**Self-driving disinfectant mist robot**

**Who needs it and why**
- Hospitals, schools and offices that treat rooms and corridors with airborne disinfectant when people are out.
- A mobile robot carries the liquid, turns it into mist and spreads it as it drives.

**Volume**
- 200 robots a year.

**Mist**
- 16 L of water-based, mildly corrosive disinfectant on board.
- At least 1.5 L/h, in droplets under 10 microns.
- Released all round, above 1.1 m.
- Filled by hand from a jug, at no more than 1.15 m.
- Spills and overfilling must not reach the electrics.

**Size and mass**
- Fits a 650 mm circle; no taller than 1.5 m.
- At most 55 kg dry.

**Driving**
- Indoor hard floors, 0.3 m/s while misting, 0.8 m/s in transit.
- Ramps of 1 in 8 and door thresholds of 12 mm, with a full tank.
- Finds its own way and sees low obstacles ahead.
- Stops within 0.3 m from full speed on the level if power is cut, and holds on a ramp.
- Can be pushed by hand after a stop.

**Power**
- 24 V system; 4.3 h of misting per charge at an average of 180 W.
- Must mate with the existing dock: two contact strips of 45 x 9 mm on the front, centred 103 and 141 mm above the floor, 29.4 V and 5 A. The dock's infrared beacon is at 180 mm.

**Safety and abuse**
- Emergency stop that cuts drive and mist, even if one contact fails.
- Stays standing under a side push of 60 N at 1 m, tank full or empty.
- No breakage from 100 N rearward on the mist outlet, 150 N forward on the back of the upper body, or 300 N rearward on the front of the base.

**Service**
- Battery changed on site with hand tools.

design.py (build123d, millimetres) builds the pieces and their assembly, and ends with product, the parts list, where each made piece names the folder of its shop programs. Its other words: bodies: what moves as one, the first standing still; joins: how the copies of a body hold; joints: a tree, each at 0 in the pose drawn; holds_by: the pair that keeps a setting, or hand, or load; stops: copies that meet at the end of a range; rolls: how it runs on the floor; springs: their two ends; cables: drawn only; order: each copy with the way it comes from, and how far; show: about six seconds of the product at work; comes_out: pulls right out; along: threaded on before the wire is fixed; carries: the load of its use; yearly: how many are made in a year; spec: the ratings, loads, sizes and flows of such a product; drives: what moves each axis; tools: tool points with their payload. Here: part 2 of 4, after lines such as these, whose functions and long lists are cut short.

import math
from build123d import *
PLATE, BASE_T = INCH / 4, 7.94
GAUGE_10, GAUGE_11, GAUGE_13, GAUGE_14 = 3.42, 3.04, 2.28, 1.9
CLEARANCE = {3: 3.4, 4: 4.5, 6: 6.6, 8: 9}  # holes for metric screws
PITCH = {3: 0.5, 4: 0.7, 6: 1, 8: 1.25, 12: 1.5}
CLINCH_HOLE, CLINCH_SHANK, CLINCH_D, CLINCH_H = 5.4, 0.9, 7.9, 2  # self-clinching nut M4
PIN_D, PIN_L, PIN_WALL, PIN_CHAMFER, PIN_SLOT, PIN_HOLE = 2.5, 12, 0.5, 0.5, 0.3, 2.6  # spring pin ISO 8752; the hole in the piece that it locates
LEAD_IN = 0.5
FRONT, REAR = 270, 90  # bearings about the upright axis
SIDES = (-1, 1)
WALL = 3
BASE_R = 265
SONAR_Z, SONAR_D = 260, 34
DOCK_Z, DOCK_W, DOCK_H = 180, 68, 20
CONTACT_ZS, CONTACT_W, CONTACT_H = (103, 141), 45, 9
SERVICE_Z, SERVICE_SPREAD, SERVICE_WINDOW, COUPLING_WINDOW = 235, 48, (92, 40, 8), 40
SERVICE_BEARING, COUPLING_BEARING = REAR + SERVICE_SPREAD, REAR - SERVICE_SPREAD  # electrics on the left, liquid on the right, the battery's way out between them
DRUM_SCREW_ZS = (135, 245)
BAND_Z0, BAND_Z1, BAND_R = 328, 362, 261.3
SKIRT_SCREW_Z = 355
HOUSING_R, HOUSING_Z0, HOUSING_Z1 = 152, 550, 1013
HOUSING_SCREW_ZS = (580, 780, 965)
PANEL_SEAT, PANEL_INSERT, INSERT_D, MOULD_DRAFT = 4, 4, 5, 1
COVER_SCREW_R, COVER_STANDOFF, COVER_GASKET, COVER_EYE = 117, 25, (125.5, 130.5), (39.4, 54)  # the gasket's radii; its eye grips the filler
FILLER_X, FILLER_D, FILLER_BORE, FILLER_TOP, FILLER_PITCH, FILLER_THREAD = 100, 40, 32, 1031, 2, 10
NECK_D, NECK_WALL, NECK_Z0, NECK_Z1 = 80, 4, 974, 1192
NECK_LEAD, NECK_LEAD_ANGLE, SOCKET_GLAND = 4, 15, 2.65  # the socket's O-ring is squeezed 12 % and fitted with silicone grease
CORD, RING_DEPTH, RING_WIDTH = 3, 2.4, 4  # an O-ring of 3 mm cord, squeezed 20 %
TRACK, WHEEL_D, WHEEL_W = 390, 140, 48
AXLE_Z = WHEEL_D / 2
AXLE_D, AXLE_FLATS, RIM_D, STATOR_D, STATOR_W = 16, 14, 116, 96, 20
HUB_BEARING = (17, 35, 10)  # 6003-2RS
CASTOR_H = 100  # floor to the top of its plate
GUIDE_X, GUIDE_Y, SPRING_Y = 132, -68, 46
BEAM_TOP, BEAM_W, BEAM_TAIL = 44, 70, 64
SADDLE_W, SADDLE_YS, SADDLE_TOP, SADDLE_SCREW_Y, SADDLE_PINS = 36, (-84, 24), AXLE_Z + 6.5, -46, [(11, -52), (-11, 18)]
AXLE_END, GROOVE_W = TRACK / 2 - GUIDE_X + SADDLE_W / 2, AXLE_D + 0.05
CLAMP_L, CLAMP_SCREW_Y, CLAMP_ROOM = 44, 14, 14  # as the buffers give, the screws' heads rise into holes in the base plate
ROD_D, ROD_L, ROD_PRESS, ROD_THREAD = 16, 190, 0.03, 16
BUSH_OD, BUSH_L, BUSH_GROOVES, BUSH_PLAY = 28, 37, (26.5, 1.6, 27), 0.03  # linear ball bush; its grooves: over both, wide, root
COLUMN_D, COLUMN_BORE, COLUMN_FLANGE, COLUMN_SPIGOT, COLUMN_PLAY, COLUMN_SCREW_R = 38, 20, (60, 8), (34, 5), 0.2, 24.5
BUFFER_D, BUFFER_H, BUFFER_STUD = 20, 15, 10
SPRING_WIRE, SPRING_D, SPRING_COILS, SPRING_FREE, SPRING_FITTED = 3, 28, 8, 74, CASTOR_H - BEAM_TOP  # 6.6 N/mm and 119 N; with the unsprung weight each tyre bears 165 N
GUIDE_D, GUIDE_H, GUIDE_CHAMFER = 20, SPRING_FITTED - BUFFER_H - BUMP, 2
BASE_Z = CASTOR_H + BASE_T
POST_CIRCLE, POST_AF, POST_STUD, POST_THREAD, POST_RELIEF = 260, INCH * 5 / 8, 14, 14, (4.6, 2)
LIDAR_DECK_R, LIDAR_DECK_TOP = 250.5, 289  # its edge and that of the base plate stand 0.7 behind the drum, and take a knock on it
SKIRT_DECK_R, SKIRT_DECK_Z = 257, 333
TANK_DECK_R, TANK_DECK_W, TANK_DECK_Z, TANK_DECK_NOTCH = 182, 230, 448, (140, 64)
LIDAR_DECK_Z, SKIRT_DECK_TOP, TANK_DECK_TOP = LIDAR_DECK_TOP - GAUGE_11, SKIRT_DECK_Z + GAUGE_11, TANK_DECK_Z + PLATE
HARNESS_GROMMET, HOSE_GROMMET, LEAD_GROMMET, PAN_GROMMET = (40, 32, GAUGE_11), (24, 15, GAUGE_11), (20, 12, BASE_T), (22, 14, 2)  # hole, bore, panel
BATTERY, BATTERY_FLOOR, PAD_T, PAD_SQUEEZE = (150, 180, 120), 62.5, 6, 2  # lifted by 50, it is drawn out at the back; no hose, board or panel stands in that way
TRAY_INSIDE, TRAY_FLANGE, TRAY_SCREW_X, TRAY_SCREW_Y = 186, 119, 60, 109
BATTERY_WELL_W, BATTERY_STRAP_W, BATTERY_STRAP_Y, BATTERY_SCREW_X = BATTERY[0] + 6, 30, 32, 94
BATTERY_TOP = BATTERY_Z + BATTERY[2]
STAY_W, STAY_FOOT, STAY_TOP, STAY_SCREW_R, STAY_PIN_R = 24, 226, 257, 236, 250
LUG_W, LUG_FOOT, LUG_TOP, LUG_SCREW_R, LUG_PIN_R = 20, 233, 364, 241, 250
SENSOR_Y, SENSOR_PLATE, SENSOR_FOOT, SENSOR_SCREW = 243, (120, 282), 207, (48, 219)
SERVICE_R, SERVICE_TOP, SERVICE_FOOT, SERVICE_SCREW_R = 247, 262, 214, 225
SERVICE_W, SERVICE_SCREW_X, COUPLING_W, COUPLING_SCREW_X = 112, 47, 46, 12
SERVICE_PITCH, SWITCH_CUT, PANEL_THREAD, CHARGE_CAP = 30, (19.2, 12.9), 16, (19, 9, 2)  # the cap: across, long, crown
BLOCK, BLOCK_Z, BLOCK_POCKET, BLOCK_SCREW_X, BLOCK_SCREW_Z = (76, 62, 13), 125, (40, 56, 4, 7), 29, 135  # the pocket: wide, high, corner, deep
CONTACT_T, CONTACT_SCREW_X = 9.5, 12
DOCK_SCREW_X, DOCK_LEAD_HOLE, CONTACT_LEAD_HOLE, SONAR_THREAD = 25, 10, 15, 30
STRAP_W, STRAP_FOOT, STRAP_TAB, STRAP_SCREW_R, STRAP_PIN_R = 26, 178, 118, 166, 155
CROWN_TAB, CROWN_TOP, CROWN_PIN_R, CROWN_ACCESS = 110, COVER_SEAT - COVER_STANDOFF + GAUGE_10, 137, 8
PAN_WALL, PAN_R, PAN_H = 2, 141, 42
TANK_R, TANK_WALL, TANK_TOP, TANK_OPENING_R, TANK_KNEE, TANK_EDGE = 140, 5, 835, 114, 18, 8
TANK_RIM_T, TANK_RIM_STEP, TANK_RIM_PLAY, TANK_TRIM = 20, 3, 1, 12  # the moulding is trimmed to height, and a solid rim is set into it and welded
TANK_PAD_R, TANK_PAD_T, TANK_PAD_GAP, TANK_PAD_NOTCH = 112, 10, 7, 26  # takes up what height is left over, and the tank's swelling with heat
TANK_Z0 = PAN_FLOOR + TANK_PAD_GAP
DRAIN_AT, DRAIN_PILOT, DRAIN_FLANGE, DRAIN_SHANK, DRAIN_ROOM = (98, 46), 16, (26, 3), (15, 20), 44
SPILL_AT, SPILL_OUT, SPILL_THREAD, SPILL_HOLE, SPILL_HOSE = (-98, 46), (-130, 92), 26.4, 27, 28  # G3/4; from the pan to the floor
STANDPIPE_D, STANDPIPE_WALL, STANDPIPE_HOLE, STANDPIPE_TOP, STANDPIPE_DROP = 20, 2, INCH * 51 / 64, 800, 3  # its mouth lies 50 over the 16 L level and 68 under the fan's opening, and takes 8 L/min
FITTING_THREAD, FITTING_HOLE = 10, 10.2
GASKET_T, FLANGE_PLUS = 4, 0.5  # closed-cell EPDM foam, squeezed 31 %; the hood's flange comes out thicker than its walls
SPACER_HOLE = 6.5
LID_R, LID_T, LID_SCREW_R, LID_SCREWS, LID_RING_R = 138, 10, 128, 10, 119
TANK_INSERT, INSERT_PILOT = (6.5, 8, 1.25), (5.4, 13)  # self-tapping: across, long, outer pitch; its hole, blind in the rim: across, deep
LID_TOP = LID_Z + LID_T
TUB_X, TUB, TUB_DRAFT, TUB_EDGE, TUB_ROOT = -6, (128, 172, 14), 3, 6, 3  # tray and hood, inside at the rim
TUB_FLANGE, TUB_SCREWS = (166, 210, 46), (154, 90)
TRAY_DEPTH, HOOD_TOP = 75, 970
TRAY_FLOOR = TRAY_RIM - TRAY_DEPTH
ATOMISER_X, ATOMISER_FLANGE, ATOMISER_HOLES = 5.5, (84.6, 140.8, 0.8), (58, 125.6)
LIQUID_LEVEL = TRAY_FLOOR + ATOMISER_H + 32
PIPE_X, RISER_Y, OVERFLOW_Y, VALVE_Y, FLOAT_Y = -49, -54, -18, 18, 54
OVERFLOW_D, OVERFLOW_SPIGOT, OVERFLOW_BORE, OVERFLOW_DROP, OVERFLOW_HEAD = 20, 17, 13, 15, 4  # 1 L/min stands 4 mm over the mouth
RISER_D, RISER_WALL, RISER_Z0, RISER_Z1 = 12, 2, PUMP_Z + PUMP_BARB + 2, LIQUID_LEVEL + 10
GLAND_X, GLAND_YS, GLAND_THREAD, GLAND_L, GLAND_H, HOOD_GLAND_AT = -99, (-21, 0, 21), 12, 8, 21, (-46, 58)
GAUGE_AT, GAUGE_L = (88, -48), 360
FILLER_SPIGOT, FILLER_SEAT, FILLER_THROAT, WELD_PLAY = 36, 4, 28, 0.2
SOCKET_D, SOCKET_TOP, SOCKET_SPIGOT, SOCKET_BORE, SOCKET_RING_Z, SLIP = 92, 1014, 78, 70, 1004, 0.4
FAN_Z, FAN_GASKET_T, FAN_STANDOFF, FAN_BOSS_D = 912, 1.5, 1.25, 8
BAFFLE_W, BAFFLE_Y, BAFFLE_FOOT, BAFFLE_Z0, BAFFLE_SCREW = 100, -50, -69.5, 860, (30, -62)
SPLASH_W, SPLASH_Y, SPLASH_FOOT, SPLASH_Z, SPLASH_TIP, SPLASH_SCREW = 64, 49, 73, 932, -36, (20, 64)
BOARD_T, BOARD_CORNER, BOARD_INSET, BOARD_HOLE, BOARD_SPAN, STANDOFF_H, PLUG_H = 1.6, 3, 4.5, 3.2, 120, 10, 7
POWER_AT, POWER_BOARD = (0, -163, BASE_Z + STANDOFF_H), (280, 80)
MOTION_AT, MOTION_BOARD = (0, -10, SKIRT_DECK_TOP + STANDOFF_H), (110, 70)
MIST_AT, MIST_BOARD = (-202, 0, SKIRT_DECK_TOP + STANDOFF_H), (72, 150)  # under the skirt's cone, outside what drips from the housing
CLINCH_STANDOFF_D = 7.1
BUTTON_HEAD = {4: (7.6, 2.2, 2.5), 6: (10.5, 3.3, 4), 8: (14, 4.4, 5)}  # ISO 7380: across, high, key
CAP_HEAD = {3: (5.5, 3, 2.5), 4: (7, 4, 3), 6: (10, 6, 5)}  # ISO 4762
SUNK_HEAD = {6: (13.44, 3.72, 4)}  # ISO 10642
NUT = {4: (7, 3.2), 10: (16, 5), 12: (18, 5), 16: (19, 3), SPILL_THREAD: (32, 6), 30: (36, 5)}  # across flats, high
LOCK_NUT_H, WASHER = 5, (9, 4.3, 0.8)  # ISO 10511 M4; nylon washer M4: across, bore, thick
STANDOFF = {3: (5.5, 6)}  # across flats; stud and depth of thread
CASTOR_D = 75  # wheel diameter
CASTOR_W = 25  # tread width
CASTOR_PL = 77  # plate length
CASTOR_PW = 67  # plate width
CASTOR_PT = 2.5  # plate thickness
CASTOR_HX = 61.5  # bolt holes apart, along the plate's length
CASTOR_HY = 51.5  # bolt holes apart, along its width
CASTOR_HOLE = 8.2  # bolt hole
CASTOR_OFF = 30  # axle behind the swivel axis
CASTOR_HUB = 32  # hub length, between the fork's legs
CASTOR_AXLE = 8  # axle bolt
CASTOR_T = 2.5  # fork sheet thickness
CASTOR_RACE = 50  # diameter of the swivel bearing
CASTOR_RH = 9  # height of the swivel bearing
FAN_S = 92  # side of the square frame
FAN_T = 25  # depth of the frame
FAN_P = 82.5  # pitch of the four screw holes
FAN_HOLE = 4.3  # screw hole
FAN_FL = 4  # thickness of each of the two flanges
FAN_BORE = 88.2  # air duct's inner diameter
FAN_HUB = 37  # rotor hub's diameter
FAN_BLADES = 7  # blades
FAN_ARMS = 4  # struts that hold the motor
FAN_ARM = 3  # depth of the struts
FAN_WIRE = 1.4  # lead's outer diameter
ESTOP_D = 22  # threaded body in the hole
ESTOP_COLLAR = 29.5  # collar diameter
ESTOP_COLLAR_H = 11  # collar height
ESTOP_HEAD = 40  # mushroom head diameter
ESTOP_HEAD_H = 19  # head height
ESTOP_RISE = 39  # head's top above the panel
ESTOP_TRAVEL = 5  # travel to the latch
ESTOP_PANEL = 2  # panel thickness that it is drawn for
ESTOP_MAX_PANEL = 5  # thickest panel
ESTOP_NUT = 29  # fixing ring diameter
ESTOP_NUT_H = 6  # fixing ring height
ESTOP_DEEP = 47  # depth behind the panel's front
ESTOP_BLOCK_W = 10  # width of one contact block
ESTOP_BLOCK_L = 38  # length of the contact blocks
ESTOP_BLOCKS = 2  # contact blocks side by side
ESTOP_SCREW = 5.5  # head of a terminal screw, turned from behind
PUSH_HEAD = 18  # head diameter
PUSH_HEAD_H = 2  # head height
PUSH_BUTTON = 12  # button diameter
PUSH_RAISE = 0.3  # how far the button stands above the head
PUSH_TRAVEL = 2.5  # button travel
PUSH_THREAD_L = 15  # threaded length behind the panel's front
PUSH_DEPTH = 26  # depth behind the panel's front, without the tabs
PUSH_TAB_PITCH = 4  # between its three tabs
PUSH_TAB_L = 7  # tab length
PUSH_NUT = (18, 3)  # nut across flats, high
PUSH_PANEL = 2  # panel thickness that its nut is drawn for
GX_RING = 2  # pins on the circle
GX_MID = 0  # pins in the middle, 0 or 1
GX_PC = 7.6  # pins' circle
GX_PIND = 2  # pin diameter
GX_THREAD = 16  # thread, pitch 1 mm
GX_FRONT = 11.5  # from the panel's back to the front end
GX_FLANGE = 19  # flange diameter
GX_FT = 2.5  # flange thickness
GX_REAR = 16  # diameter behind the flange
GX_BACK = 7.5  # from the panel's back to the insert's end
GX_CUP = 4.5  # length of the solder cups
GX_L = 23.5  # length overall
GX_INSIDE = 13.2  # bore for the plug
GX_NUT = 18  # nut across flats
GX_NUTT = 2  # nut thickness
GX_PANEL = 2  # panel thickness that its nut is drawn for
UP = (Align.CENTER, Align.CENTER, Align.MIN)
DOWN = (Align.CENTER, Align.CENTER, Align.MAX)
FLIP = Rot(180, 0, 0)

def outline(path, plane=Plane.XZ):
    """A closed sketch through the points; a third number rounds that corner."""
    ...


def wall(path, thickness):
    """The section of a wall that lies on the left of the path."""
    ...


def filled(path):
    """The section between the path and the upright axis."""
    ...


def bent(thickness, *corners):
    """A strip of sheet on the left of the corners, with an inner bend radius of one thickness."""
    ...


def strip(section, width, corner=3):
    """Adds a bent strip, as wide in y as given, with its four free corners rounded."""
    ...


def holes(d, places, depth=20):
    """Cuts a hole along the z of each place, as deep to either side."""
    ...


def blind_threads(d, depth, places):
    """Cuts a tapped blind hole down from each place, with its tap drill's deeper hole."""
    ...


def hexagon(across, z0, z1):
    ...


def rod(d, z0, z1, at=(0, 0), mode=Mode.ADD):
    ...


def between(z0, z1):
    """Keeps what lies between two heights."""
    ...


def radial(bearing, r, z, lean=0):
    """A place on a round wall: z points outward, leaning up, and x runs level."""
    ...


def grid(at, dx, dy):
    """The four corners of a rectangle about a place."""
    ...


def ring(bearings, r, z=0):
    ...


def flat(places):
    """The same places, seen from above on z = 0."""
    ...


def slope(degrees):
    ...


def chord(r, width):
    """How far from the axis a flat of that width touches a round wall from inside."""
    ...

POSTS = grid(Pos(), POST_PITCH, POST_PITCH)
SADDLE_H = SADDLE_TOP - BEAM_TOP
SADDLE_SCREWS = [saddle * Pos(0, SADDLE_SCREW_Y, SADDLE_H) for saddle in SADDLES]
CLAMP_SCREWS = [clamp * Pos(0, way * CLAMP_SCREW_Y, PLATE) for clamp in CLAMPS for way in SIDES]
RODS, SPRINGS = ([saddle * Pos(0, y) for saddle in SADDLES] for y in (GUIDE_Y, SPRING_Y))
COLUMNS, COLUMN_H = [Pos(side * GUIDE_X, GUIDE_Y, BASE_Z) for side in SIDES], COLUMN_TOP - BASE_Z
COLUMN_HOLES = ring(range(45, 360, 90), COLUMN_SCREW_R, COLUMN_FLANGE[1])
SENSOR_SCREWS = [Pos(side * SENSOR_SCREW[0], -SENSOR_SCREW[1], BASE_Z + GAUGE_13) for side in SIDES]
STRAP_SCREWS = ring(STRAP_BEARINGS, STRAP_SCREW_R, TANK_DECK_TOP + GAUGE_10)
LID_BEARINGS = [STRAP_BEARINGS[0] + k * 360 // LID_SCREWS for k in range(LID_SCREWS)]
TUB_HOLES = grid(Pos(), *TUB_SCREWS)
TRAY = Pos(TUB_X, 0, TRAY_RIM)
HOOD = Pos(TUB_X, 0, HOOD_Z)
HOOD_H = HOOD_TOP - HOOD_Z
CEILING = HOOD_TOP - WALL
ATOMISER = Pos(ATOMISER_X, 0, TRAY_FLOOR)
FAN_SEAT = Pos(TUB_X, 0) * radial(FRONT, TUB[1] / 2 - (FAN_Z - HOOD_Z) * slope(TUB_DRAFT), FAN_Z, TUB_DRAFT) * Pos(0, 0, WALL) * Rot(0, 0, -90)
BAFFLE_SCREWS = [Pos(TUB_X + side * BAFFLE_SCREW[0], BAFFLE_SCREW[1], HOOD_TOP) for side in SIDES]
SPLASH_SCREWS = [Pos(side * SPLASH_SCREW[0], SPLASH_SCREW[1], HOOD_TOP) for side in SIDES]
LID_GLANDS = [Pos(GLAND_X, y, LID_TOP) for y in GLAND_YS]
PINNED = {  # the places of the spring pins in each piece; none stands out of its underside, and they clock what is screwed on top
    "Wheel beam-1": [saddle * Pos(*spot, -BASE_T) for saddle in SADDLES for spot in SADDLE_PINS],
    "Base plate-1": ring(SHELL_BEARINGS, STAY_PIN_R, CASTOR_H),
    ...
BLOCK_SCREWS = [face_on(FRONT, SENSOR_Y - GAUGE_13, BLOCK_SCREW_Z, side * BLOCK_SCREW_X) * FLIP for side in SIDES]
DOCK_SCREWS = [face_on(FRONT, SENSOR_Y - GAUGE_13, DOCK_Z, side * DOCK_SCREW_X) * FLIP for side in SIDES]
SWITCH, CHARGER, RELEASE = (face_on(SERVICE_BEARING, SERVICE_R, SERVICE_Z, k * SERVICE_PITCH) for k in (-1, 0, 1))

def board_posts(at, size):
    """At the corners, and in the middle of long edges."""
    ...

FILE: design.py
def make_tank_deck():
    with BuildPart() as deck:
        with BuildSketch() as blank:
            Circle(TANK_DECK_R)
            Rectangle(2 * BASE_R, TANK_DECK_W, mode=Mode.INTERSECT)
            with GridLocations(2 * TANK_DECK_NOTCH[0] + TANK_DECK_R, 0, 2, 1):  # ways for the wet module's leads
                Rectangle(TANK_DECK_R, TANK_DECK_NOTCH[1], mode=Mode.SUBTRACT)
            fillet(blank.vertices(), 6)
        extrude(amount=PLATE)
        holes(DRAIN_ROOM, [Pos(*DRAIN_AT), Pos(*SPILL_AT)])
        holes(6, flat(STRAP_SCREWS))
        holes(PIN_D, flat(PINNED["Tank deck-1"]))
        with Locations(*[post * Pos(0, 0, PLATE) for post in POSTS]):
            CounterSinkHole(CLEARANCE[6] / 2, SUNK_HEAD[6][0] / 2, counter_sink_angle=90)
    return deck.part


LOWER_POST_L, SLOT_POST_L, UPPER_POST_L = LIDAR_DECK_Z - BASE_Z, SKIRT_DECK_Z - LIDAR_DECK_TOP, TANK_DECK_Z - SKIRT_DECK_TOP


def tapped_post(length):
    with BuildPart() as post:
        hexagon(POST_AF, 0, length)
        blind_threads(6, POST_THREAD, [FLIP, Pos(0, 0, length)])
    return post.part


def make_lower_post():
    return tapped_post(LOWER_POST_L)


def make_upper_post():
    return tapped_post(UPPER_POST_L)


def make_slot_post():
    """Its two studs pass through the decks into the posts below and above."""
    neck, relief = POST_RELIEF[0] / 2, POST_RELIEF[1]
    with BuildPart() as stud:
        revolve(filled([(neck, 0), (neck, relief), (3, relief), (3, POST_STUD - LEAD_IN), (3 - LEAD_IN, POST_STUD)]))
    with BuildPart() as post:
        hexagon(POST_AF, 0, SLOT_POST_L)
        with Locations(FLIP, Pos(0, 0, SLOT_POST_L)):
            add(stud.part)
    return post.part


TRAY_WALL_Y = TRAY_INSIDE / 2 + GAUGE_14
TRAY_DROP = BATTERY_FLOOR - GAUGE_14 - BASE_Z
BATTERY_TRAY = bent(GAUGE_14, (-TRAY_FLANGE, 0), (-TRAY_WALL_Y, 0), (-TRAY_WALL_Y, TRAY_DROP), (TRAY_WALL_Y, TRAY_DROP), (TRAY_WALL_Y, 0), (TRAY_FLANGE, 0))
STRAP_RISE, STRAP_LEG, STRAP_END = BATTERY_TOP - BASE_Z, BATTERY_WELL_W / 2, BATTERY_SCREW_X + 10
BATTERY_STRAP = bent(GAUGE_14, (-STRAP_END, 0), (-STRAP_LEG, 0), (-STRAP_LEG, STRAP_RISE), (STRAP_LEG, STRAP_RISE), (STRAP_LEG, 0), (STRAP_END, 0))


def make_battery_tray():
    with BuildPart() as tray:
        strip(BATTERY_TRAY, BATTERY[0] + 4)
        holes(CLEARANCE[6], grid(Pos(), 2 * TRAY_SCREW_Y, 2 * TRAY_SCREW_X))
    return tray.part


def make_battery_strap():
    with BuildPart() as strap:
        strip(BATTERY_STRAP, BATTERY_STRAP_W)
        holes(CLEARANCE[6], [Pos(side * BATTERY_SCREW_X, 0) for side in SIDES])
    return strap.part


def make_battery_pad():
    with BuildPart() as pad:
        with BuildSketch():
            RectangleRounded(BATTERY[0] - 10, BATTERY[1] - 10, 8)
        extrude(amount=PAD_T)
    return pad.part


STAY_R = chord(BASE_R - WALL, STAY_W)
LUG_R = chord(BAND_R - WALL, LUG_W) - 0.05
STRAP_R = chord(HOUSING_R - WALL, STRAP_W)
DRUM_STAY = bent(GAUGE_10, (STAY_FOOT, BASE_Z), (STAY_R, BASE_Z), (STAY_R, STAY_TOP))
SKIRT_LUG = bent(GAUGE_13, (LUG_FOOT, SKIRT_DECK_TOP), (LUG_R, SKIRT_DECK_TOP), (LUG_R, LUG_TOP))
TANK_STRAP = bent(GAUGE_10, (STRAP_TAB, LID_TOP), (STRAP_R - GAUGE_10, LID_TOP), (STRAP_R - GAUGE_10, TANK_DECK_TOP), (STRAP_FOOT, TANK_DECK_TOP))
CROWN_BRACKET = bent(GAUGE_10, (STRAP_TAB, LID_TOP + GAUGE_10), (STRAP_R, LID_TOP + GAUGE_10), (STRAP_R, CROWN_TOP), (CROWN_TAB, CROWN_TOP))
SENSOR_BRACKET = bent(GAUGE_13, (SENSOR_FOOT, BASE_Z), (SENSOR_Y, BASE_Z), (SENSOR_Y, SENSOR_PLATE[1]))
SERVICE_PANEL = bent(GAUGE_13, (SERVICE_FOOT, BASE_Z), (SERVICE_R, BASE_Z), (SERVICE_R, SERVICE_TOP))


def make_drum_stay():
    """This and the next six stand at bearing 0, about the robot's axis."""
    with BuildPart() as stay:
        strip(DRUM_STAY, STAY_W)
        holes(CLEARANCE[6], [Pos(STAY_SCREW_R, 0, BASE_Z)])
        holes(PIN_HOLE, [Pos(STAY_PIN_R, 0, BASE_Z)])
        holes(CLINCH_HOLE, [radial(0, STAY_R, z) for z in DRUM_SCREW_ZS])
    return stay.part


def make_skirt_lug():
    with BuildPart() as lug:
        strip(SKIRT_LUG, LUG_W)
        holes(CLEARANCE[4], [Pos(LUG_SCREW_R, 0, SKIRT_DECK_TOP)])
        holes(PIN_HOLE, [Pos(LUG_PIN_R, 0, SKIRT_DECK_TOP)])
        holes(CLINCH_HOLE, [radial(0, LUG_R, SKIRT_SCREW_Z)])
    return lug.part


def make_tank_strap():
    with BuildPart() as strap:
        strip(TANK_STRAP, STRAP_W)
        holes(CLEARANCE[6], [Pos(STRAP_SCREW_R, 0, TANK_DECK_TOP)])
        holes(CLEARANCE[4], [Pos(LID_SCREW_R, 0, LID_TOP)])
        holes(PIN_HOLE, [Pos(STRAP_PIN_R, 0, TANK_DECK_TOP)])
        holes(PIN_D, [Pos(CROWN_PIN_R, 0, LID_TOP)])
        holes(CLINCH_HOLE, [radial(0, STRAP_R, z) for z in HOUSING_SCREW_ZS if z < LID_TOP])
    return strap.part


def make_crown_bracket():
    with BuildPart() as bracket:
        strip(CROWN_BRACKET, STRAP_W)
        holes(CLEARANCE[4], [Pos(LID_SCREW_R, 0, LID_TOP)])
        holes(CROWN_ACCESS, [Pos(LID_SCREW_R, 0, CROWN_TOP)])  # for the driver
        holes(PIN_HOLE, [Pos(CROWN_PIN_R, 0, LID_TOP)])
        holes(CLINCH_STANDOFF_D, [Pos(COVER_SCREW_R, 0, CROWN_TOP)])
        holes(CLINCH_HOLE, [radial(0, STRAP_R, HOUSING_SCREW_ZS[-1])])
    return bracket.part


def make_sensor_bracket():
    back = Rot(0, 0, -FRONT)
    with BuildPart() as bracket:
        strip(SENSOR_BRACKET, SENSOR_PLATE[0])
        holes(CLEARANCE[6], [back * place for place in SENSOR_SCREWS])
        holes(CLEARANCE[4], [back * place for place in BLOCK_SCREWS])
        holes(CLEARANCE[3], [back * place for place in DOCK_SCREWS])
        holes(DOCK_LEAD_HOLE, [radial(0, SENSOR_Y, DOCK_Z)])
        holes(CONTACT_LEAD_HOLE, [radial(0, SENSOR_Y, BLOCK_Z)])
        holes(SONAR_THREAD + 0.5, [radial(0, SENSOR_Y, SONAR_Z)])
    return bracket.part


def make_service_panel():
    back = Rot(0, 0, -SERVICE_BEARING)
    with BuildPart() as panel:
        strip(SERVICE_PANEL, SERVICE_W)
        holes(CLEARANCE[6], [Pos(SERVICE_SCREW_R, side * SERVICE_SCREW_X, BASE_Z) for side in SIDES])
        holes(PANEL_THREAD + 0.3, [back * CHARGER, back * RELEASE])
        with Locations(back * SWITCH):
            Box(*SWITCH_CUT, 4 * GAUGE_13, mode=Mode.SUBTRACT)
    return panel.part


def make_coupling_bracket():
    with BuildPart() as bracket:
        strip(SERVICE_PANEL, COUPLING_W)
        holes(CLEARANCE[6], [Pos(SERVICE_SCREW_R, side * COUPLING_SCREW_X, BASE_Z) for side in SIDES])
        holes(PANEL_THREAD + 0.3, [radial(0, SERVICE_R, SERVICE_Z)])
    return bracket.part


BLOCK_HOLES = [Pos(side * CONTACT_SCREW_X, z - BLOCK_Z) for side in SIDES for z in CONTACT_ZS]
BLOCK_THREADS = [Pos(side * BLOCK_SCREW_X, BLOCK_SCREW_Z - BLOCK_Z) for side in SIDES]


def make_contact_block():
    """Insulates the charging strips; its back, with the pocket for their screws and leads, is z = 0."""
    with BuildPart() as block:
        Box(*BLOCK, align=UP)
        with BuildSketch():
            RectangleRounded(*BLOCK_POCKET[:3])
        extrude(amount=BLOCK_POCKET[3], mode=Mode.SUBTRACT)
        holes(CLEARANCE[3], BLOCK_HOLES)
        holes(4, BLOCK_THREADS)
    return block.part


CONTACT_THREAD = 5


def make_contact_strip():
    with BuildPart() as contact:
        with BuildSketch():
            SlotOverall(CONTACT_W, CONTACT_H)
        extrude(amount=CONTACT_T)
        blind_threads(3, CONTACT_THREAD, [Pos(side * CONTACT_SCREW_X, 0) * FLIP for side in SIDES])
    return contact.part


# ================================================================ suspension
def make_wheel_beam():
    """Passes under the battery; a pad at each end carries saddle and spring."""
    with BuildPart() as beam:
        with BuildSketch() as blank:
            Rectangle(2 * GUIDE_X, BEAM_W)
            with Locations(*[(side * GUIDE_X, SADDLE_YS[0]) for side in SIDES]):
                Rectangle(SADDLE_W, BEAM_TAIL - SADDLE_YS[0], align=(Align.CENTER, Align.MIN))
            fillet(blank.vertices(), 6)
        extrude(amount=BASE_T)
        holes(6, flat(CLAMP_SCREWS + SADDLE_SCREWS))
        holes(CLEARANCE[6], flat(SPRINGS))
        holes(CLEARANCE[8], flat(RODS))
        holes(PIN_D, flat(PINNED["Wheel beam-1"]))
    return beam.part


SADDLE_HOLES, SADDLE_PIN_DEPTH = [Pos(0, y) for y in (SADDLE_SCREW_Y, -CLAMP_SCREW_Y, CLAMP_SCREW_Y)], 6


def make_axle_saddle():
    """Stands on the beam at z = 0; it holds the guide rod, and the axle's lower flat lies in its groove."""
    seat = (ROD_D - ROD_PRESS) / 2
    with BuildPart() as saddle:
        with Locations((0, SADDLE_YS[0])):
            Box(SADDLE_W, SADDLE_YS[1] - SADDLE_YS[0], SADDLE_H, align=(Align.CENTER, Align.MIN, Align.MIN))
        with Locations((0, 0, AXLE_Z - AXLE_FLATS / 2 - BEAM_TOP)):
            Box(SADDLE_W, GROOVE_W, AXLE_D, align=UP, mode=Mode.SUBTRACT)
        with Locations((0, GUIDE_Y, SADDLE_H)):
            CounterSinkHole(seat, seat + LEAD_IN, counter_sink_angle=90)
        holes(CLEARANCE[6], SADDLE_HOLES, SADDLE_H)
        holes(PIN_HOLE, [Pos(*spot) for spot in SADDLE_PINS], SADDLE_PIN_DEPTH)
    return saddle.part


def make_axle_clamp():
    """Bears on the axle's upper flat."""
    with BuildPart() as clamp:
        with BuildSketch():
            RectangleRounded(SADDLE_W, CLAMP_L, 3)
        extrude(amount=PLATE)
        holes(CLEARANCE[6], [Pos(0, way * CLAMP_SCREW_Y) for way in SIDES])
    return clamp.part


def make_guide_column():
    """Stands on the base plate at z = 0, and holds a ball bush at each end."""
    (flange, flange_t), (spigot, spigot_l) = COLUMN_FLANGE, COLUMN_SPIGOT
    seat, bore, body = (BUSH_OD + BUSH_PLAY) / 2, COLUMN_BORE / 2, COLUMN_D / 2
    outside = [(spigot / 2 - LEAD_IN, -spigot_l), (spigot / 2, LEAD_IN - spigot_l), (spigot / 2, 0), (flange / 2, 0), (flange / 2, flange_t), (body, flange_t), (body, COLUMN_H - LEAD_IN), (body - LEAD_IN, COLUMN_H)]
    end = [(seat + LEAD_IN, 0), (seat, LEAD_IN), (seat, BUSH_L), (bore, BUSH_L)]
    with BuildPart() as column:
        revolve(outline([*outside, *((r, COLUMN_H - depth) for r, depth in end), *((r, depth - spigot_l) for r, depth in reversed(end))]))
        holes(CLEARANCE[4], COLUMN_HOLES, flange_t)
    return column.part


def make_stop_washer():
    """Lands on the column when the wheels hang."""
    return sleeve(COLUMN_D, CLEARANCE[8], GAUGE_11)


def make_wheel_spring():
    with BuildPart() as spring:
        rod(SPRING_D, 0, SPRING_FITTED)
        holes(SPRING_D - 2 * SPRING_WIRE, [Pos()], SPRING_FITTED)
    return spring.part


def make_spring_guide():
    """Seats the spring, and meets the buffer with its chamfered end, z = 0."""
    with BuildPart() as guide:
        rod(GUIDE_D, 0, GUIDE_H)
        chamfer(guide.edges().group_by(Axis.Z)[0], GUIDE_CHAMFER)
        holes(6, [Pos()], GUIDE_H)
    return guide.part


# ================================================================ wet module
PAN_PATH = [(0, 0), (PAN_R + PAN_WALL - 1, 0, 5), (PAN_R + PAN_WALL + 2, PAN_H + 14)]


def make_drip_pan():
    with BuildPart() as pan:
        revolve(wall(PAN_PATH, PAN_WALL))
        between(0, PAN_H)
        holes(PAN_GROMMET[0], [Pos(*DRAIN_AT)])
        holes(SPILL_HOLE, [Pos(*SPILL_AT)])
    return pan.part


def make_tank_pad():
    with BuildPart() as pad:
        rod(2 * TANK_PAD_R, 0, TANK_PAD_T)
        holes(2 * TANK_PAD_NOTCH, [Pos(*DRAIN_AT), Pos(*SPILL_AT)])
    return pad.part


TANK_H = TANK_TOP - TANK_RIM_T + TANK_RIM_STEP - TANK_Z0
TANK_PATH = [(0, 0), (TANK_R, 0, TANK_KNEE), (TANK_R, TANK_H + TANK_TRIM, TANK_EDGE), (0, TANK_H + TANK_TRIM)]
TANK_FLOOR_HOLES = [(DRAIN_PILOT, DRAIN_AT), (STANDPIPE_HOLE, SPILL_AT)]
TANK_RIM_SPIGOT = 2 * (TANK_R - TANK_WALL) - TANK_RIM_PLAY
STANDPIPE_L = STANDPIPE_TOP - TANK_Z0 + STANDPIPE_DROP


def make_reservoir():
    with BuildPart() as tank:
        revolve(wall(TANK_PATH, TANK_WALL))
        between(0, TANK_H)
        for d, spot in TANK_FLOOR_HOLES:
            holes(d, [Pos(*spot)])
    return tank.part


def make_tank_rim():
    with BuildPart() as rim:
        rod(2 * TANK_R, TANK_RIM_STEP, TANK_RIM_T)
        rod(TANK_RIM_SPIGOT, 0, TANK_RIM_STEP)
        holes(2 * TANK_OPENING_R, [Pos()], TANK_RIM_T)
        with BuildSketch(Plane.XY.offset(TANK_RIM_T)):  # groove for the O-ring, inside the ring of screws
            Circle(LID_RING_R + RING_WIDTH / 2)
            Circle(LID_RING_R - RING_WIDTH / 2, mode=Mode.SUBTRACT)
        extrude(amount=-RING_DEPTH, mode=Mode.SUBTRACT)
        holes(INSERT_PILOT[0], ring(LID_BEARINGS, LID_SCREW_R, TANK_RIM_T), INSERT_PILOT[1])
    return rim.part


def make_standpipe():
    """Leads an overfill through the tank's floor into the pan's drain."""
    return sleeve(STANDPIPE_D, STANDPIPE_D - 2 * STANDPIPE_WALL, STANDPIPE_L)


def tub_plan(grow):
    """The outline of tray and hood at the rim, grown by so much."""
    with BuildSketch() as plan:
        RectangleRounded(TUB[0] + 2 * grow, TUB[1] + 2 * grow, TUB[2] + grow)
    return plan.sketch


def make_tank_lid():
    with BuildPart() as lid:
        rod(2 * LID_R, 0, LID_T)
        extrude(Pos(TUB_X, 0) * tub_plan(WALL + TUB_ROOT), amount=LID_T, mode=Mode.SUBTRACT)
        holes(CLEARANCE[4], ring(LID_BEARINGS, LID_SCREW_R))
        holes(INSERT_PILOT[0], [Pos(TUB_X, 0) * place for place in TUB_HOLES])
        holes(GLAND_THREAD, flat(LID_GLANDS))
        holes(FITTING_HOLE, [Pos(*GAUGE_AT)])
        holes(FILLER_THROAT, [Pos(FILLER_X, 0)])
        holes(FILLER_SPIGOT, [Pos(FILLER_X, 0, LID_T)], FILLER_SEAT)
    return lid.part


def tub_form(depth, grow, plate):
    """The tub's inner (grow 0) or outer (grow WALL) face, as a drafted boss on a plate of the size given."""
    with BuildPart() as form:
        with Locations((0, 0, grow)):
            Box(*plate, 20, align=DOWN)
        flare = grow * (1 / math.cos(math.radians(TUB_DRAFT)) - slope(TUB_DRAFT))
        extrude(Pos(0, 0, grow) * tub_plan(flare), amount=depth, taper=TUB_DRAFT)
        fillet(form.edges().group_by(Axis.Z)[-1], TUB_EDGE + grow)
        fillet(form.faces().filter_by(Plane.XY).sort_by(Axis.Z)[1].inner_wires()[0].edges(), TUB_ROOT + WALL - grow)
    return form.part


def tub(depth):
    """Adds a formed tub that rises from its screwed flange at z = 0."""
    with BuildSketch() as flange:
        RectangleRounded(*TUB_FLANGE)
    extrude(flange.sketch, amount=depth + 2 * WALL)
    plate = (2 * TUB_FLANGE[0], 2 * TUB_FLANGE[1])
    add(tub_form(depth, WALL, plate), mode=Mode.INTERSECT)
    add(tub_form(depth, 0, plate), mode=Mode.SUBTRACT)
    holes(SPACER_HOLE, TUB_HOLES, 2 * WALL)


# diameters and places of the small holes, on the outer faces of tray and hood as they are formed
TRAY_FLOOR_HOLES = [(d, (TRAY * FLIP).inverse() * place * Pos(0, 0, -WALL) * FLIP) for d, place in (
    *((CLEARANCE[4], place) for place in grid(ATOMISER, *ATOMISER_HOLES)),
    *((d, Pos(PIPE_X, y, TRAY_FLOOR)) for y, d in ((RISER_Y, RISER_D + 0.1), (OVERFLOW_Y, OVERFLOW_SPIGOT), (VALVE_Y, FITTING_HOLE), (FLOAT_Y, FITTING_HOLE))))]
HOOD_HOLES = [(d, HOOD.inverse() * place) for d, place in (
    (GLAND_THREAD + 0.2, Pos(*HOOD_GLAND_AT, HOOD_TOP)), *((CLEARANCE[4], place) for place in BAFFLE_SCREWS + SPLASH_SCREWS + grid(FAN_SEAT, FAN_P, FAN_P)))]


def make_mist_tray():
    """Drawn floor up, as it is formed."""
    with BuildPart() as tray:
        tub(TRAY_DEPTH)
        for d, place in TRAY_FLOOR_HOLES:
            holes(d, [place], 2 * WALL)
    return tray.part


def make_mist_hood():
    with BuildPart() as hood:
        tub(HOOD_H - WALL)
        holes(SOCKET_SPIGOT, [Pos(-TUB_X, 0, HOOD_H)], 2 * WALL)
        holes(FAN_BORE, [HOOD.inverse() * FAN_SEAT], 2 * WALL)
        for d, place in HOOD_HOLES:
            holes(d, [place], 2 * WALL)
    return hood.part


def make_tray_gasket():
    with BuildPart() as gasket:
        with BuildSketch():
            RectangleRounded(*TUB_FLANGE)
        extrude(amount=GASKET_T)
        extrude(tub_plan(WALL + TUB_ROOT), amount=GASKET_T, mode=Mode.SUBTRACT)
        holes(SPACER_HOLE, TUB_HOLES)
    return gasket.part


BAFFLE = bent(GAUGE_14, (BAFFLE_Y, BAFFLE_Z0 - CEILING), (BAFFLE_Y, 0), (BAFFLE_FOOT, 0))
SPLASH_PLATE = bent(GAUGE_14, (SPLASH_FOOT, 0), (SPLASH_Y, 0), (SPLASH_Y, SPLASH_Z - CEILING), (SPLASH_TIP, SPLASH_Z - CEILING))


def make_baffle():
    """Turns the fan's air down onto the liquid; z = 0 is the hood's ceiling."""
    with BuildPart() as baffle:
        strip(BAFFLE, BAFFLE_W)
        holes(CLEARANCE[4], [Pos(BAFFLE_SCREW[1], side * BAFFLE_SCREW[0]) for side in SIDES], 5)
    return baffle.part


def make_splash_plate():
    with BuildPart() as plate:
        strip(SPLASH_PLATE, SPLASH_W)
        holes(CLEARANCE[4], [Pos(SPLASH_SCREW[1], side * SPLASH_SCREW[0]) for side in SIDES], 5)
    return plate.part


def socket_profile():
    """Outer and inner half sections; z = 0 lies on the hood."""
    top, seat, groove = SOCKET_TOP - HOOD_TOP, NECK_Z0 - HOOD_TOP, SOCKET_RING_Z - HOOD_TOP
    spigot, bore, deep = (SOCKET_SPIGOT - WELD_PLAY) / 2, (NECK_D + SLIP) / 2, NECK_D / 2 + SOCKET_GLAND
    outer = [(spigot, -WALL), (spigot, 0), (SOCKET_D / 2, 0), (SOCKET_D / 2, top - LEAD_IN), (SOCKET_D / 2 - LEAD_IN, top)]
    inner = [(bore + 1, top), (bore, top - 1), (bore, groove + RING_WIDTH / 2), (deep, groove + RING_WIDTH / 2), (deep, groove - RING_WIDTH / 2), (bore, groove - RING_WIDTH / 2),
             (bore, seat), (SOCKET_BORE / 2, seat), (SOCKET_BORE / 2, -WALL)]
    return outer, inner


def make_neck_socket():
    outer, inner = socket_profile()
    with BuildPart() as socket:
        revolve(outline(outer + inner))
    return socket.part


FILLER_L, OVERFLOW_L = FILLER_TOP - LID_TOP, LIQUID_LEVEL - OVERFLOW_HEAD - TRAY_FLOOR
FILLER_RELIEF = (37, 4)

def make_filler_tube():
    spigot, neck, end = (FILLER_SPIGOT - WELD_PLAY) / 2, FILLER_RELIEF[0] / 2, FILLER_L - FILLER_THREAD
    with BuildPart() as tube:
        revolve(filled([(spigot, -FILLER_SEAT), (spigot, 0), (FILLER_D / 2, 0), (FILLER_D / 2, end - FILLER_RELIEF[1]), (neck, end - FILLER_RELIEF[1]), (neck, end),
                        (FILLER_D / 2, end), (FILLER_D / 2, FILLER_L - 1), (FILLER_D / 2 - 1, FILLER_L)]))
        holes(FILLER_BORE, [Pos()], FILLER_L)
    return tube.part


def make_overflow_pipe():
    """Its mouth sets the depth of liquid over the discs."""
    with BuildPart() as pipe:
        rod(OVERFLOW_D, 0, OVERFLOW_L)
        rod(OVERFLOW_SPIGOT - WELD_PLAY, -OVERFLOW_DROP, 0)
        holes(OVERFLOW_BORE, [Pos()], OVERFLOW_L)
    return pipe.part


def make_riser_pipe():
    with BuildPart() as pipe:
        rod(RISER_D, 0, RISER_Z1 - RISER_Z0)
        holes(RISER_D - 2 * RISER_WALL, [Pos()], RISER_Z1)
    return pipe.part


# ================================================================ circuit boards
def bare_board(size):
    with BuildPart() as board:
        with BuildSketch():
            RectangleRounded(*size, BOARD_CORNER)
        extrude(amount=BOARD_T)
        holes(BOARD_HOLE, board_posts((0, 0, 0), size))
    return board.part


def make_power_board():
    return bare_board(POWER_BOARD)


def make_motion_board():
    return bare_board(MOTION_BOARD)


def make_mist_board():
    return bare_board(MIST_BOARD)


# ================================================================ bought: catalogue units
def make_castor_plate():
    with BuildPart() as plate:
        with Locations((0, 0, -CASTOR_PT / 2)):
            Box(CASTOR_PL, CASTOR_PW, CASTOR_PT)
        fillet(plate.edges().filter_by(Axis.Z), 2.5 * CASTOR_PT)
        with GridLocations(CASTOR_HX, CASTOR_HY, 2, 2):
            Hole(CASTOR_HOLE / 2)
        with Locations((0, 0, -CASTOR_PT)):  # upper ball race
            Cone(0.36 * CASTOR_RACE, 0.46 * CASTOR_RACE, 0.45 * CASTOR_RH, rotation=(180, 0, 0), align=(Align.CENTER, Align.CENTER, Align.MIN))
        floor = CASTOR_PT + CASTOR_RH + CASTOR_T
        with Locations((0, 0, -floor / 2 - 0.2)):  # king pin, riveted under the fork
            Cylinder(CASTOR_AXLE / 2 + 1, floor + 0.4 - CASTOR_PT)
        with Locations((0, 0, -floor - 0.2)):
            Cone(0.8 * CASTOR_AXLE + 1, 0.6 * CASTOR_AXLE, 0.3 * CASTOR_AXLE, rotation=(180, 0, 0), align=(Align.CENTER, Align.CENTER, Align.MIN))
        Cylinder(0.8 * CASTOR_AXLE, CASTOR_PT, mode=Mode.SUBTRACT)  # the pin's head lies sunk in the plate
    return plate.part


def make_castor_fork():
    top, axle = -CASTOR_PT - CASTOR_RH, CASTOR_D / 2 - CASTOR_H
    with BuildPart() as fork:
        with BuildSketch(Plane.YZ):  # bent sheet: a crown and two legs
            with Locations((0, top - CASTOR_H)):
                RectangleRounded(CASTOR_HUB + 2 * CASTOR_T, 2 * CASTOR_H, 2.5 * CASTOR_T)
                RectangleRounded(CASTOR_HUB, 2 * CASTOR_H - 2 * CASTOR_T, 1.5 * CASTOR_T, mode=Mode.SUBTRACT)
        extrude(amount=2 * CASTOR_D, both=True)
        with BuildSketch(Plane.XZ):  # outline from the side
            with Locations((-CASTOR_OFF, axle)):
                Circle(1.3 * CASTOR_AXLE)
            with Locations((0, top - CASTOR_RH / 2)):
                Rectangle(CASTOR_RACE, CASTOR_RH)
            make_hull()
        extrude(amount=CASTOR_D, both=True, mode=Mode.INTERSECT)
        with Locations((0, 0, top)):  # lower ball race
            Cone(CASTOR_RACE / 2, 0.46 * CASTOR_RACE, 0.5 * CASTOR_RH, align=(Align.CENTER, Align.CENTER, Align.MIN))
        with Locations((0, 0, top)):
            Cylinder(CASTOR_AXLE / 2 + 1.1, 3 * CASTOR_RH, mode=Mode.SUBTRACT)
        with Locations(Location((-CASTOR_OFF, 0, axle), (90, 0, 0))):
            Cylinder(CASTOR_AXLE / 2, CASTOR_HUB + 2 * CASTOR_T + 1.6 * CASTOR_AXLE)
        for side in (-1, 1):  # bolt head and nut
            with BuildSketch(Plane((-CASTOR_OFF, side * (CASTOR_HUB / 2 + CASTOR_T), axle), (1, 0, 0), (0, side, 0))):
                RegularPolygon(0.8 * CASTOR_AXLE, 6, major_radius=False)
            extrude(amount=0.65 * CASTOR_AXLE)
    return fork.part


def make_castor_wheel():
    with BuildPart() as wheel:
        with Locations(Location((-CASTOR_OFF, 0, CASTOR_D / 2 - CASTOR_H), (90, 0, 0))):
            Cylinder(CASTOR_D / 2, CASTOR_W)
        fillet(wheel.edges().filter_by(GeomType.CIRCLE), 0.16 * CASTOR_W)
        for side in (-1, 1):
            with Locations(Location((-CASTOR_OFF, side * CASTOR_W / 2, CASTOR_D / 2 - CASTOR_H), (90, 0, 0))):
                Cylinder(0.38 * CASTOR_D, 0.06 * CASTOR_W, mode=Mode.SUBTRACT)  # the rim lies in from the tread
                Cylinder(0.33 * CASTOR_D, 0.6 * CASTOR_W, mode=Mode.SUBTRACT)
        with Locations(Location((-CASTOR_OFF, 0, CASTOR_D / 2 - CASTOR_H), (90, 0, 0))):
            Cylinder(0.9 * CASTOR_AXLE + 2, CASTOR_HUB - 0.4)
            Cylinder(CASTOR_AXLE / 2 + 0.1, 2 * CASTOR_HUB, mode=Mode.SUBTRACT)
    return wheel.part


def make_fan_frame():
    with BuildPart() as frame:
        with BuildSketch(Plane.XY, Plane.XY.offset(FAN_T - FAN_FL)):
            RectangleRounded(FAN_S, FAN_S, (FAN_S - FAN_P) * 0.42)
        extrude(amount=FAN_FL)
        with Locations((0, 0, FAN_T / 2)):
            Cylinder(FAN_S / 2 - 0.2, FAN_T)
            with GridLocations(FAN_P, FAN_P, 2, 2):  # closed corners
                Cylinder(FAN_BOSS_D / 2, FAN_T)
            Cylinder(FAN_BORE / 2, FAN_T, mode=Mode.SUBTRACT)
        with Locations((0, 0, FAN_ARM / 2)):
            Cylinder(FAN_HUB / 2, FAN_ARM)  # motor's base, with the circuit board inside
        reach = (FAN_BORE + 1 - FAN_HUB) / 2 + 1
        for k in range(FAN_ARMS):
            with Locations(Location((0, 0, 0), (0, 0, 360 / FAN_ARMS * k - 90)) * Location((FAN_HUB / 2 - 1 + reach / 2, 0, FAN_ARM / 2))):
                Box(reach, 2 * FAN_WIRE + 1.4, FAN_ARM)
        with Locations(*[(x, y, FAN_T / 2) for x in (-FAN_P / 2, FAN_P / 2) for y in (-FAN_P / 2, FAN_P / 2)]):
            Cylinder(FAN_HOLE / 2, FAN_T, mode=Mode.SUBTRACT)
        with Locations((0, -FAN_HUB / 2 + 1 - FAN_S / 2, FAN_WIRE / 2)):
            Box(2 * FAN_WIRE + 0.1, FAN_S, FAN_WIRE + 0.1, mode=Mode.SUBTRACT)  # the leads' channel, out through the flange
    return frame.part


def make_fan_gasket():
    with BuildPart() as gasket:
        with BuildSketch():
            RectangleRounded(FAN_S, FAN_S, FAN_FL)
        extrude(amount=FAN_GASKET_T)
        holes(FAN_BORE, [Pos()])
        holes(FAN_HOLE, grid(Pos(), FAN_P, FAN_P))
    return gasket.part


def make_fan_rotor():
    low, high = FAN_ARM + 0.4, FAN_T - 0.5
    tall, tip = high - low - 0.8, FAN_BORE / 2 - 0.012 * FAN_S - 0.1
    with BuildPart() as blade:
        for r, lean in ((FAN_HUB / 2 - 0.6, 48), (tip + 2, 28)):
            c, s = math.cos(math.radians(lean)), math.sin(math.radians(lean))
            half = tall / s / 2 * 0.94
            with BuildSketch(Plane((r, 0, (low + high) / 2), (0, c, s), (1, 0, 0))):
                with BuildLine():
                    ThreePointArc((-half, 0), (0, half * 0.14 + 0.5 + FAN_S / 150), (half, 0))
                    ThreePointArc((half, 0), (0, half * 0.14), (-half, 0))
                make_face()
        loft()
        with Locations((0, 0, (low + high) / 2)):
            Cylinder(tip, high - low, mode=Mode.INTERSECT)
    with BuildPart() as rotor:
        with Locations((0, 0, (low + high) / 2)):
            Cylinder(FAN_HUB / 2, high - low)
        fillet(rotor.edges().group_by(Axis.Z)[-1], FAN_HUB * 0.04)
        for k in range(FAN_BLADES):
            add(blade.part.rotate(Axis.Z, 360 / FAN_BLADES * k))
    return rotor.part


def make_fan_leads():
    start, end = -FAN_HUB / 2 + 0.9, -FAN_S / 2 - 12  # the first 12 mm of about 300
    with BuildPart() as leads:
        with Locations(*[Location((x, (start + end) / 2, FAN_WIRE / 2), (90, 0, 0)) for x in (-FAN_WIRE / 2, FAN_WIRE / 2)]):
            Cylinder(FAN_WIRE / 2 - 0.02, start - end)
    return leads.part


def make_estop_body():
    with BuildPart() as body:
        Cylinder(ESTOP_COLLAR / 2, ESTOP_COLLAR_H, align=(Align.CENTER, Align.CENTER, Align.MIN))
        fillet(body.edges().group_by(Axis.Z)[-1], 1.2)
        Cylinder(ESTOP_D / 2, ESTOP_MAX_PANEL + ESTOP_NUT_H + 2, rotation=(180, 0, 0), align=(Align.CENTER, Align.CENTER, Align.MIN))
        with Locations((0, 0, ESTOP_COLLAR_H)):
            Cylinder(0.41 * ESTOP_D + 0.15, 2 * ESTOP_TRAVEL + 2, mode=Mode.SUBTRACT)  # the head's stem slides here
    return body.part


def make_estop_head():
    with BuildPart() as head:
        with Locations((0, 0, ESTOP_RISE - ESTOP_HEAD_H / 2)):
            Cylinder(ESTOP_HEAD / 2, ESTOP_HEAD_H)
        fillet(head.edges().group_by(Axis.Z)[-1], 0.5 * ESTOP_HEAD_H)
        fillet(head.edges().group_by(Axis.Z)[0], 1.5)
        with Locations((0, 0, ESTOP_COLLAR_H - 0.8)):
            Cylinder(0.41 * ESTOP_D, ESTOP_RISE - ESTOP_COLLAR_H - 2, align=(Align.CENTER, Align.CENTER, Align.MIN))
    return head.part


def make_estop_nut():
    with BuildPart() as nut:
        with Locations((0, 0, -ESTOP_PANEL - ESTOP_NUT_H / 2)):
            Cylinder(ESTOP_NUT / 2, ESTOP_NUT_H)
            with PolarLocations(ESTOP_NUT / 2, 12):
                Cylinder(0.05 * ESTOP_NUT, ESTOP_NUT_H, mode=Mode.SUBTRACT)
            Cylinder(ESTOP_D / 2, ESTOP_NUT_H, mode=Mode.SUBTRACT)
    return nut.part


def make_estop_contacts():
    top = -ESTOP_MAX_PANEL - ESTOP_NUT_H - 2
    with BuildPart() as contacts:
        with Locations((0, 0, top - 3)):
            Box(ESTOP_COLLAR, ESTOP_COLLAR, 6)  # coupling on the body's end
        fillet(contacts.edges().filter_by(Axis.Z), 2)
        with Locations((0, 0, (top - 6 - ESTOP_DEEP) / 2)):
            with GridLocations(ESTOP_BLOCK_W, 0, ESTOP_BLOCKS, 1):
                Box(ESTOP_BLOCK_W - 0.3, ESTOP_BLOCK_L, ESTOP_DEEP + top - 6)
        with GridLocations(ESTOP_BLOCK_W, ESTOP_BLOCK_L, ESTOP_BLOCKS, 2):
            with Locations((0, 0, 8 - ESTOP_DEEP)):
                Box(4.5, 12, 4.5, mode=Mode.SUBTRACT)  # the wire goes in at the block's end
        with GridLocations(ESTOP_BLOCK_W, ESTOP_BLOCK_L - 10, ESTOP_BLOCKS, 2):
            with Locations((0, 0, -ESTOP_DEEP)):
                Cylinder(ESTOP_SCREW / 2 + 0.5, 6, mode=Mode.SUBTRACT)
            with Locations((0, 0, 2.2 - ESTOP_DEEP)):
                Cylinder(ESTOP_SCREW / 2, 2.4)  # terminal screw, sunk
            with Locations((0, 0, 1 - ESTOP_DEEP)):
                Box(ESTOP_SCREW, 1, 1.6, mode=Mode.SUBTRACT)
    return contacts.part


def make_ball_bush():
    span, width, root = BUSH_GROOVES
    with BuildPart() as bush:
        Cylinder(BUSH_OD / 2, BUSH_L, align=UP)
        chamfer(bush.edges().filter_by(GeomType.CIRCLE), LEAD_IN)
        with Locations((0, 0, (BUSH_L - span) / 2), (0, 0, (BUSH_L + span) / 2 - width)):  # grooves for retaining rings
            Cylinder(BUSH_OD, width, align=UP, mode=Mode.SUBTRACT)
            Cylinder(root / 2, width, align=UP)
        holes(0.6 * BUSH_OD + 0.4 * ROD_D, [Pos(), Pos(0, 0, BUSH_L)], 0.8)  # the end seals lie a little inside the sleeve
        holes(ROD_D + 0.04, [Pos()], BUSH_L)
    return bush.part


def make_guide_rod():
    with BuildPart() as shaft:
        rod(ROD_D, 0, ROD_L)
        chamfer(shaft.edges().filter_by(GeomType.CIRCLE), 2 * LEAD_IN)
        blind_threads(8, ROD_THREAD, [FLIP, Pos(0, 0, ROD_L)])
    return shaft.part


def make_spring_pin():
    with BuildPart() as pin:
        rod(PIN_D, 0, PIN_L)
        chamfer(pin.edges().filter_by(GeomType.CIRCLE), PIN_CHAMFER / 2)
        holes(PIN_D - 2 * PIN_WALL, [Pos()], PIN_L)
        with Locations((0, -PIN_D / 2)):
            Box(PIN_SLOT, PIN_D, PIN_L, align=UP, mode=Mode.SUBTRACT)
    return pin.part


def make_push_body():
    with BuildPart() as body:
        rod(PUSH_HEAD, 0, PUSH_HEAD_H)
        chamfer(body.edges().sort_by(Axis.Z)[-1], 0.8)
        rod(PANEL_THREAD, -PUSH_THREAD_L, 0)
        rod(PANEL_THREAD - 2, -PUSH_DEPTH, 0)  # plastic switch block
        with Locations((0, 0, -PUSH_DEPTH)), GridLocations(PUSH_TAB_PITCH, 0, 3, 1):
            Box(0.5, 2.8, PUSH_TAB_L, align=DOWN)
        rod(PUSH_BUTTON + 0.2, PUSH_HEAD_H - 2.6 - PUSH_TRAVEL, PUSH_HEAD_H, mode=Mode.SUBTRACT)
    return body.part


def make_push_button():
    with BuildPart() as button:
        rod(PUSH_BUTTON, PUSH_HEAD_H - 2.5, PUSH_HEAD_H + PUSH_RAISE)
        fillet(button.edges().sort_by(Axis.Z)[-1], 0.25)
    return button.part


def make_push_nut():
    with BuildPart() as nut:
        with BuildSketch(Plane.XY.offset(-PUSH_PANEL)):
            RegularPolygon(PUSH_NUT[0] / 2, 6, major_radius=False)
            Circle(PANEL_THREAD / 2 + 0.04, mode=Mode.SUBTRACT)
        extrude(amount=-PUSH_NUT[1])
    return nut.part


def make_gx_shell():
    with BuildPart() as shell:
        with BuildSketch(Plane.XY.offset(-GX_BACK)):
            Circle(GX_REAR / 2)
        extrude(amount=GX_BACK)
        with BuildSketch(Plane.XY.offset(-GX_FT)):
            Circle(GX_FLANGE / 2)
        extrude(amount=GX_FT)
        with BuildSketch():
            Circle(GX_THREAD / 2)
        extrude(amount=GX_FRONT)
        chamfer(shell.faces().sort_by(Axis.Z)[-1].edges(), 0.4)
        Cylinder(GX_INSIDE / 2, 3 * GX_L, mode=Mode.SUBTRACT)
        with Locations((0, GX_INSIDE / 2, 0)):  # the slot for the plug's key
            Box(2.2, 1.2, GX_FRONT + 1, align=(Align.CENTER, Align.CENTER, Align.MIN), mode=Mode.SUBTRACT)
    return shell.part


def make_gx_insert():
    with BuildPart() as insert:
        with Locations((0, 0, -GX_BACK)):
            Cylinder(GX_INSIDE / 2 - 0.03, GX_BACK + 1, align=(Align.CENTER, Align.CENTER, Align.MIN))
        with PolarLocations(GX_PC / 2, GX_RING, start_angle=90 + 180 / GX_RING):
            Cylinder(GX_PIND / 2 + 0.03, 3 * GX_L, mode=Mode.SUBTRACT)
        if GX_MID:
            Cylinder(GX_PIND / 2 + 0.03, 3 * GX_L, mode=Mode.SUBTRACT)
    return insert.part


def make_gx_pins():
    with BuildPart() as pins:
        with BuildSketch(Plane.XY.offset(-GX_BACK - GX_CUP)) as ends:
            with PolarLocations(GX_PC / 2, GX_RING, start_angle=90 + 180 / GX_RING):
                Circle(GX_PIND / 2)
            if GX_MID:
                Circle(GX_PIND / 2)
        extrude(amount=GX_L - 2)
        chamfer(pins.faces().group_by(Axis.Z)[-1].edges(), 0.2 * GX_PIND)
        with BuildSketch(Plane.XY.offset(-GX_BACK - GX_CUP)):  # hollow ends for the solder
            with PolarLocations(GX_PC / 2, GX_RING, start_angle=90 + 180 / GX_RING):
                Circle(0.32 * GX_PIND)
            if GX_MID:
                Circle(0.32 * GX_PIND)
        extrude(amount=GX_CUP - 0.5, mode=Mode.SUBTRACT)
    return pins.part


def make_gx_nut():
    with BuildPart() as nut:
        with BuildSketch(Plane.XY.offset(GX_PANEL)):
            RegularPolygon(GX_NUT / 2, 6, major_radius=False)
            Circle(GX_THREAD / 2 + 0.04, mode=Mode.SUBTRACT)
        extrude(amount=GX_NUTT)
    return nut.part


def make_charge_cap():
    """Stretched over the socket's thread; z = 0 lies on the socket's mouth."""
    d, length, crown = CHARGE_CAP
    with BuildPart() as cap:
        rod(d, crown - length, crown)
        fillet(cap.edges().sort_by(Axis.Z)[-1], 1)
        rod(GX_THREAD - 0.4, crown - length, 0, mode=Mode.SUBTRACT)
    return cap.part


def make_standoff(d):
    across, stud = STANDOFF[d]
    with BuildPart() as standoff:
        Cylinder(0.59 * across, STANDOFF_H, align=UP)
        chamfer(standoff.edges().filter_by(GeomType.CIRCLE), 0.08 * across)  # turned ends, which cut the hexagon's corners
        with BuildSketch():
            RegularPolygon(across / 2, 6, major_radius=False, rotation=30)
        extrude(amount=STANDOFF_H, mode=Mode.INTERSECT)
        with Locations((0, 0, STANDOFF_H)):
            Cylinder(d / 2, stud, align=DOWN, mode=Mode.SUBTRACT)  # female thread
        Cylinder(d / 2 - 0.65 * PITCH[d], 1.5 * PITCH[d], align=DOWN)  # undercut
        with Locations((0, 0, -1.5 * PITCH[d])):
            Cylinder(d / 2, stud - 1.5 * PITCH[d], align=DOWN)  # stud
        chamfer(standoff.edges().group_by(Axis.Z)[0], 0.6 * PITCH[d])
    return standoff.part


# ================================================================ bought: fasteners and seals
def screw(standard, d, length):
    across, high, key = {"ISO7380": BUTTON_HEAD, "ISO4762": CAP_HEAD, "ISO10642": SUNK_HEAD}[standard][d]
    head = {"ISO7380": [(d / 2, 0), (across / 2, 0), (across / 2, 0.3 * high), (0.7 * key, high)],
            "ISO4762": [(d / 2, 0), (across / 2, 0), (across / 2, 0.9 * high), (0.45 * across, high)],
            "ISO10642": [(d / 2, -high), (across / 2, 0)]}[standard]
    with BuildPart() as bolt:
        revolve(filled([(0.4 * d, -length), (d / 2, 0.1 * d - length), *head]))
        with BuildSketch(Plane.XY.offset(head[-1][1])):
            RegularPolygon(key / 2, 6, major_radius=False)
        extrude(amount=-0.55 * high, mode=Mode.SUBTRACT)
    return bolt.part


def make_nut(d):
    with BuildPart() as nut:
        hexagon(NUT[d][0], 0, NUT[d][1])
        holes(d, [Pos()])
    return nut.part


def make_lock_nut():
    with BuildPart() as nut:
        hexagon(NUT[4][0], 0, NUT[4][1])
        revolve(filled([(3.3, NUT[4][1]), (2.8, LOCK_NUT_H)]))
        holes(4, [Pos()])
    return nut.part


def make_clinch_nut():
    with BuildPart() as nut:
        rod(CLINCH_D, 0, CLINCH_H)
        rod(CLINCH_HOLE, -CLINCH_SHANK, 0)
        holes(4, [Pos()])
    return nut.part


def sleeve(d, bore, length):
    with BuildPart() as tube:
        rod(d, 0, length)
        holes(bore, [Pos()], length)
    return tube.part


def make_tank_insert():
    with BuildPart() as insert:
        rod(TANK_INSERT[0], -TANK_INSERT[1], 0)
        holes(4, [Pos()])
    return insert.part


def make_insert(length):
    with BuildPart() as insert:
        rod(INSERT_D, -length, 0)
        holes(4, [Pos()])
    return insert.part


def make_o_ring(bore):
    with BuildPart() as seal:
        Torus((bore + CORD) / 2, CORD / 2)
    return seal.part


def make_buffer():
    with BuildPart() as buffer:
        rod(BUFFER_D, -BUFFER_H, 0)
        rod(6, 0, BUFFER_STUD)
    return buffer.part


def make_grommet(hole, bore, panel):
    inside, waist, lip = bore / 2, hole / 2, hole / 2 + 2.5
    with BuildPart() as grommet:
        revolve(outline([(inside, -2, 1), (lip, -2, 1), (lip, 0), (waist, 0), (waist, panel), (lip, panel), (lip, panel + 2, 1), (inside, panel + 2, 1)]))
    return grommet.part


def make_lead_grommet():
    """One lip, with a sleeve that is pushed into the thick plate."""
    hole, bore, panel = LEAD_GROMMET
    inside, waist, lip = bore / 2, hole / 2 + 0.2, hole / 2 + 2.5
    with BuildPart() as grommet:
        revolve(outline([(inside, -2, 1), (waist - 1, -2), (waist, 0), (waist, panel), (lip, panel), (lip, panel + 2, 1), (inside, panel + 2, 1)]))
    return grommet.part


def make_gland():
    with BuildPart() as gland:
        hexagon(15, 0, 13)
        revolve(filled([(GLAND_THREAD / 2, -GLAND_L), (GLAND_THREAD / 2, 0), (7.2, 0), (7.2, GLAND_H, 3), (0, GLAND_H)]))
        holes(5.4, [Pos()], GLAND_H)
    return gland.part


# ================================================================ bought: hub motor, about its axis z, the axle toward -z
BEARING_Z = WHEEL_W / 2 - HUB_BEARING[2] - 2
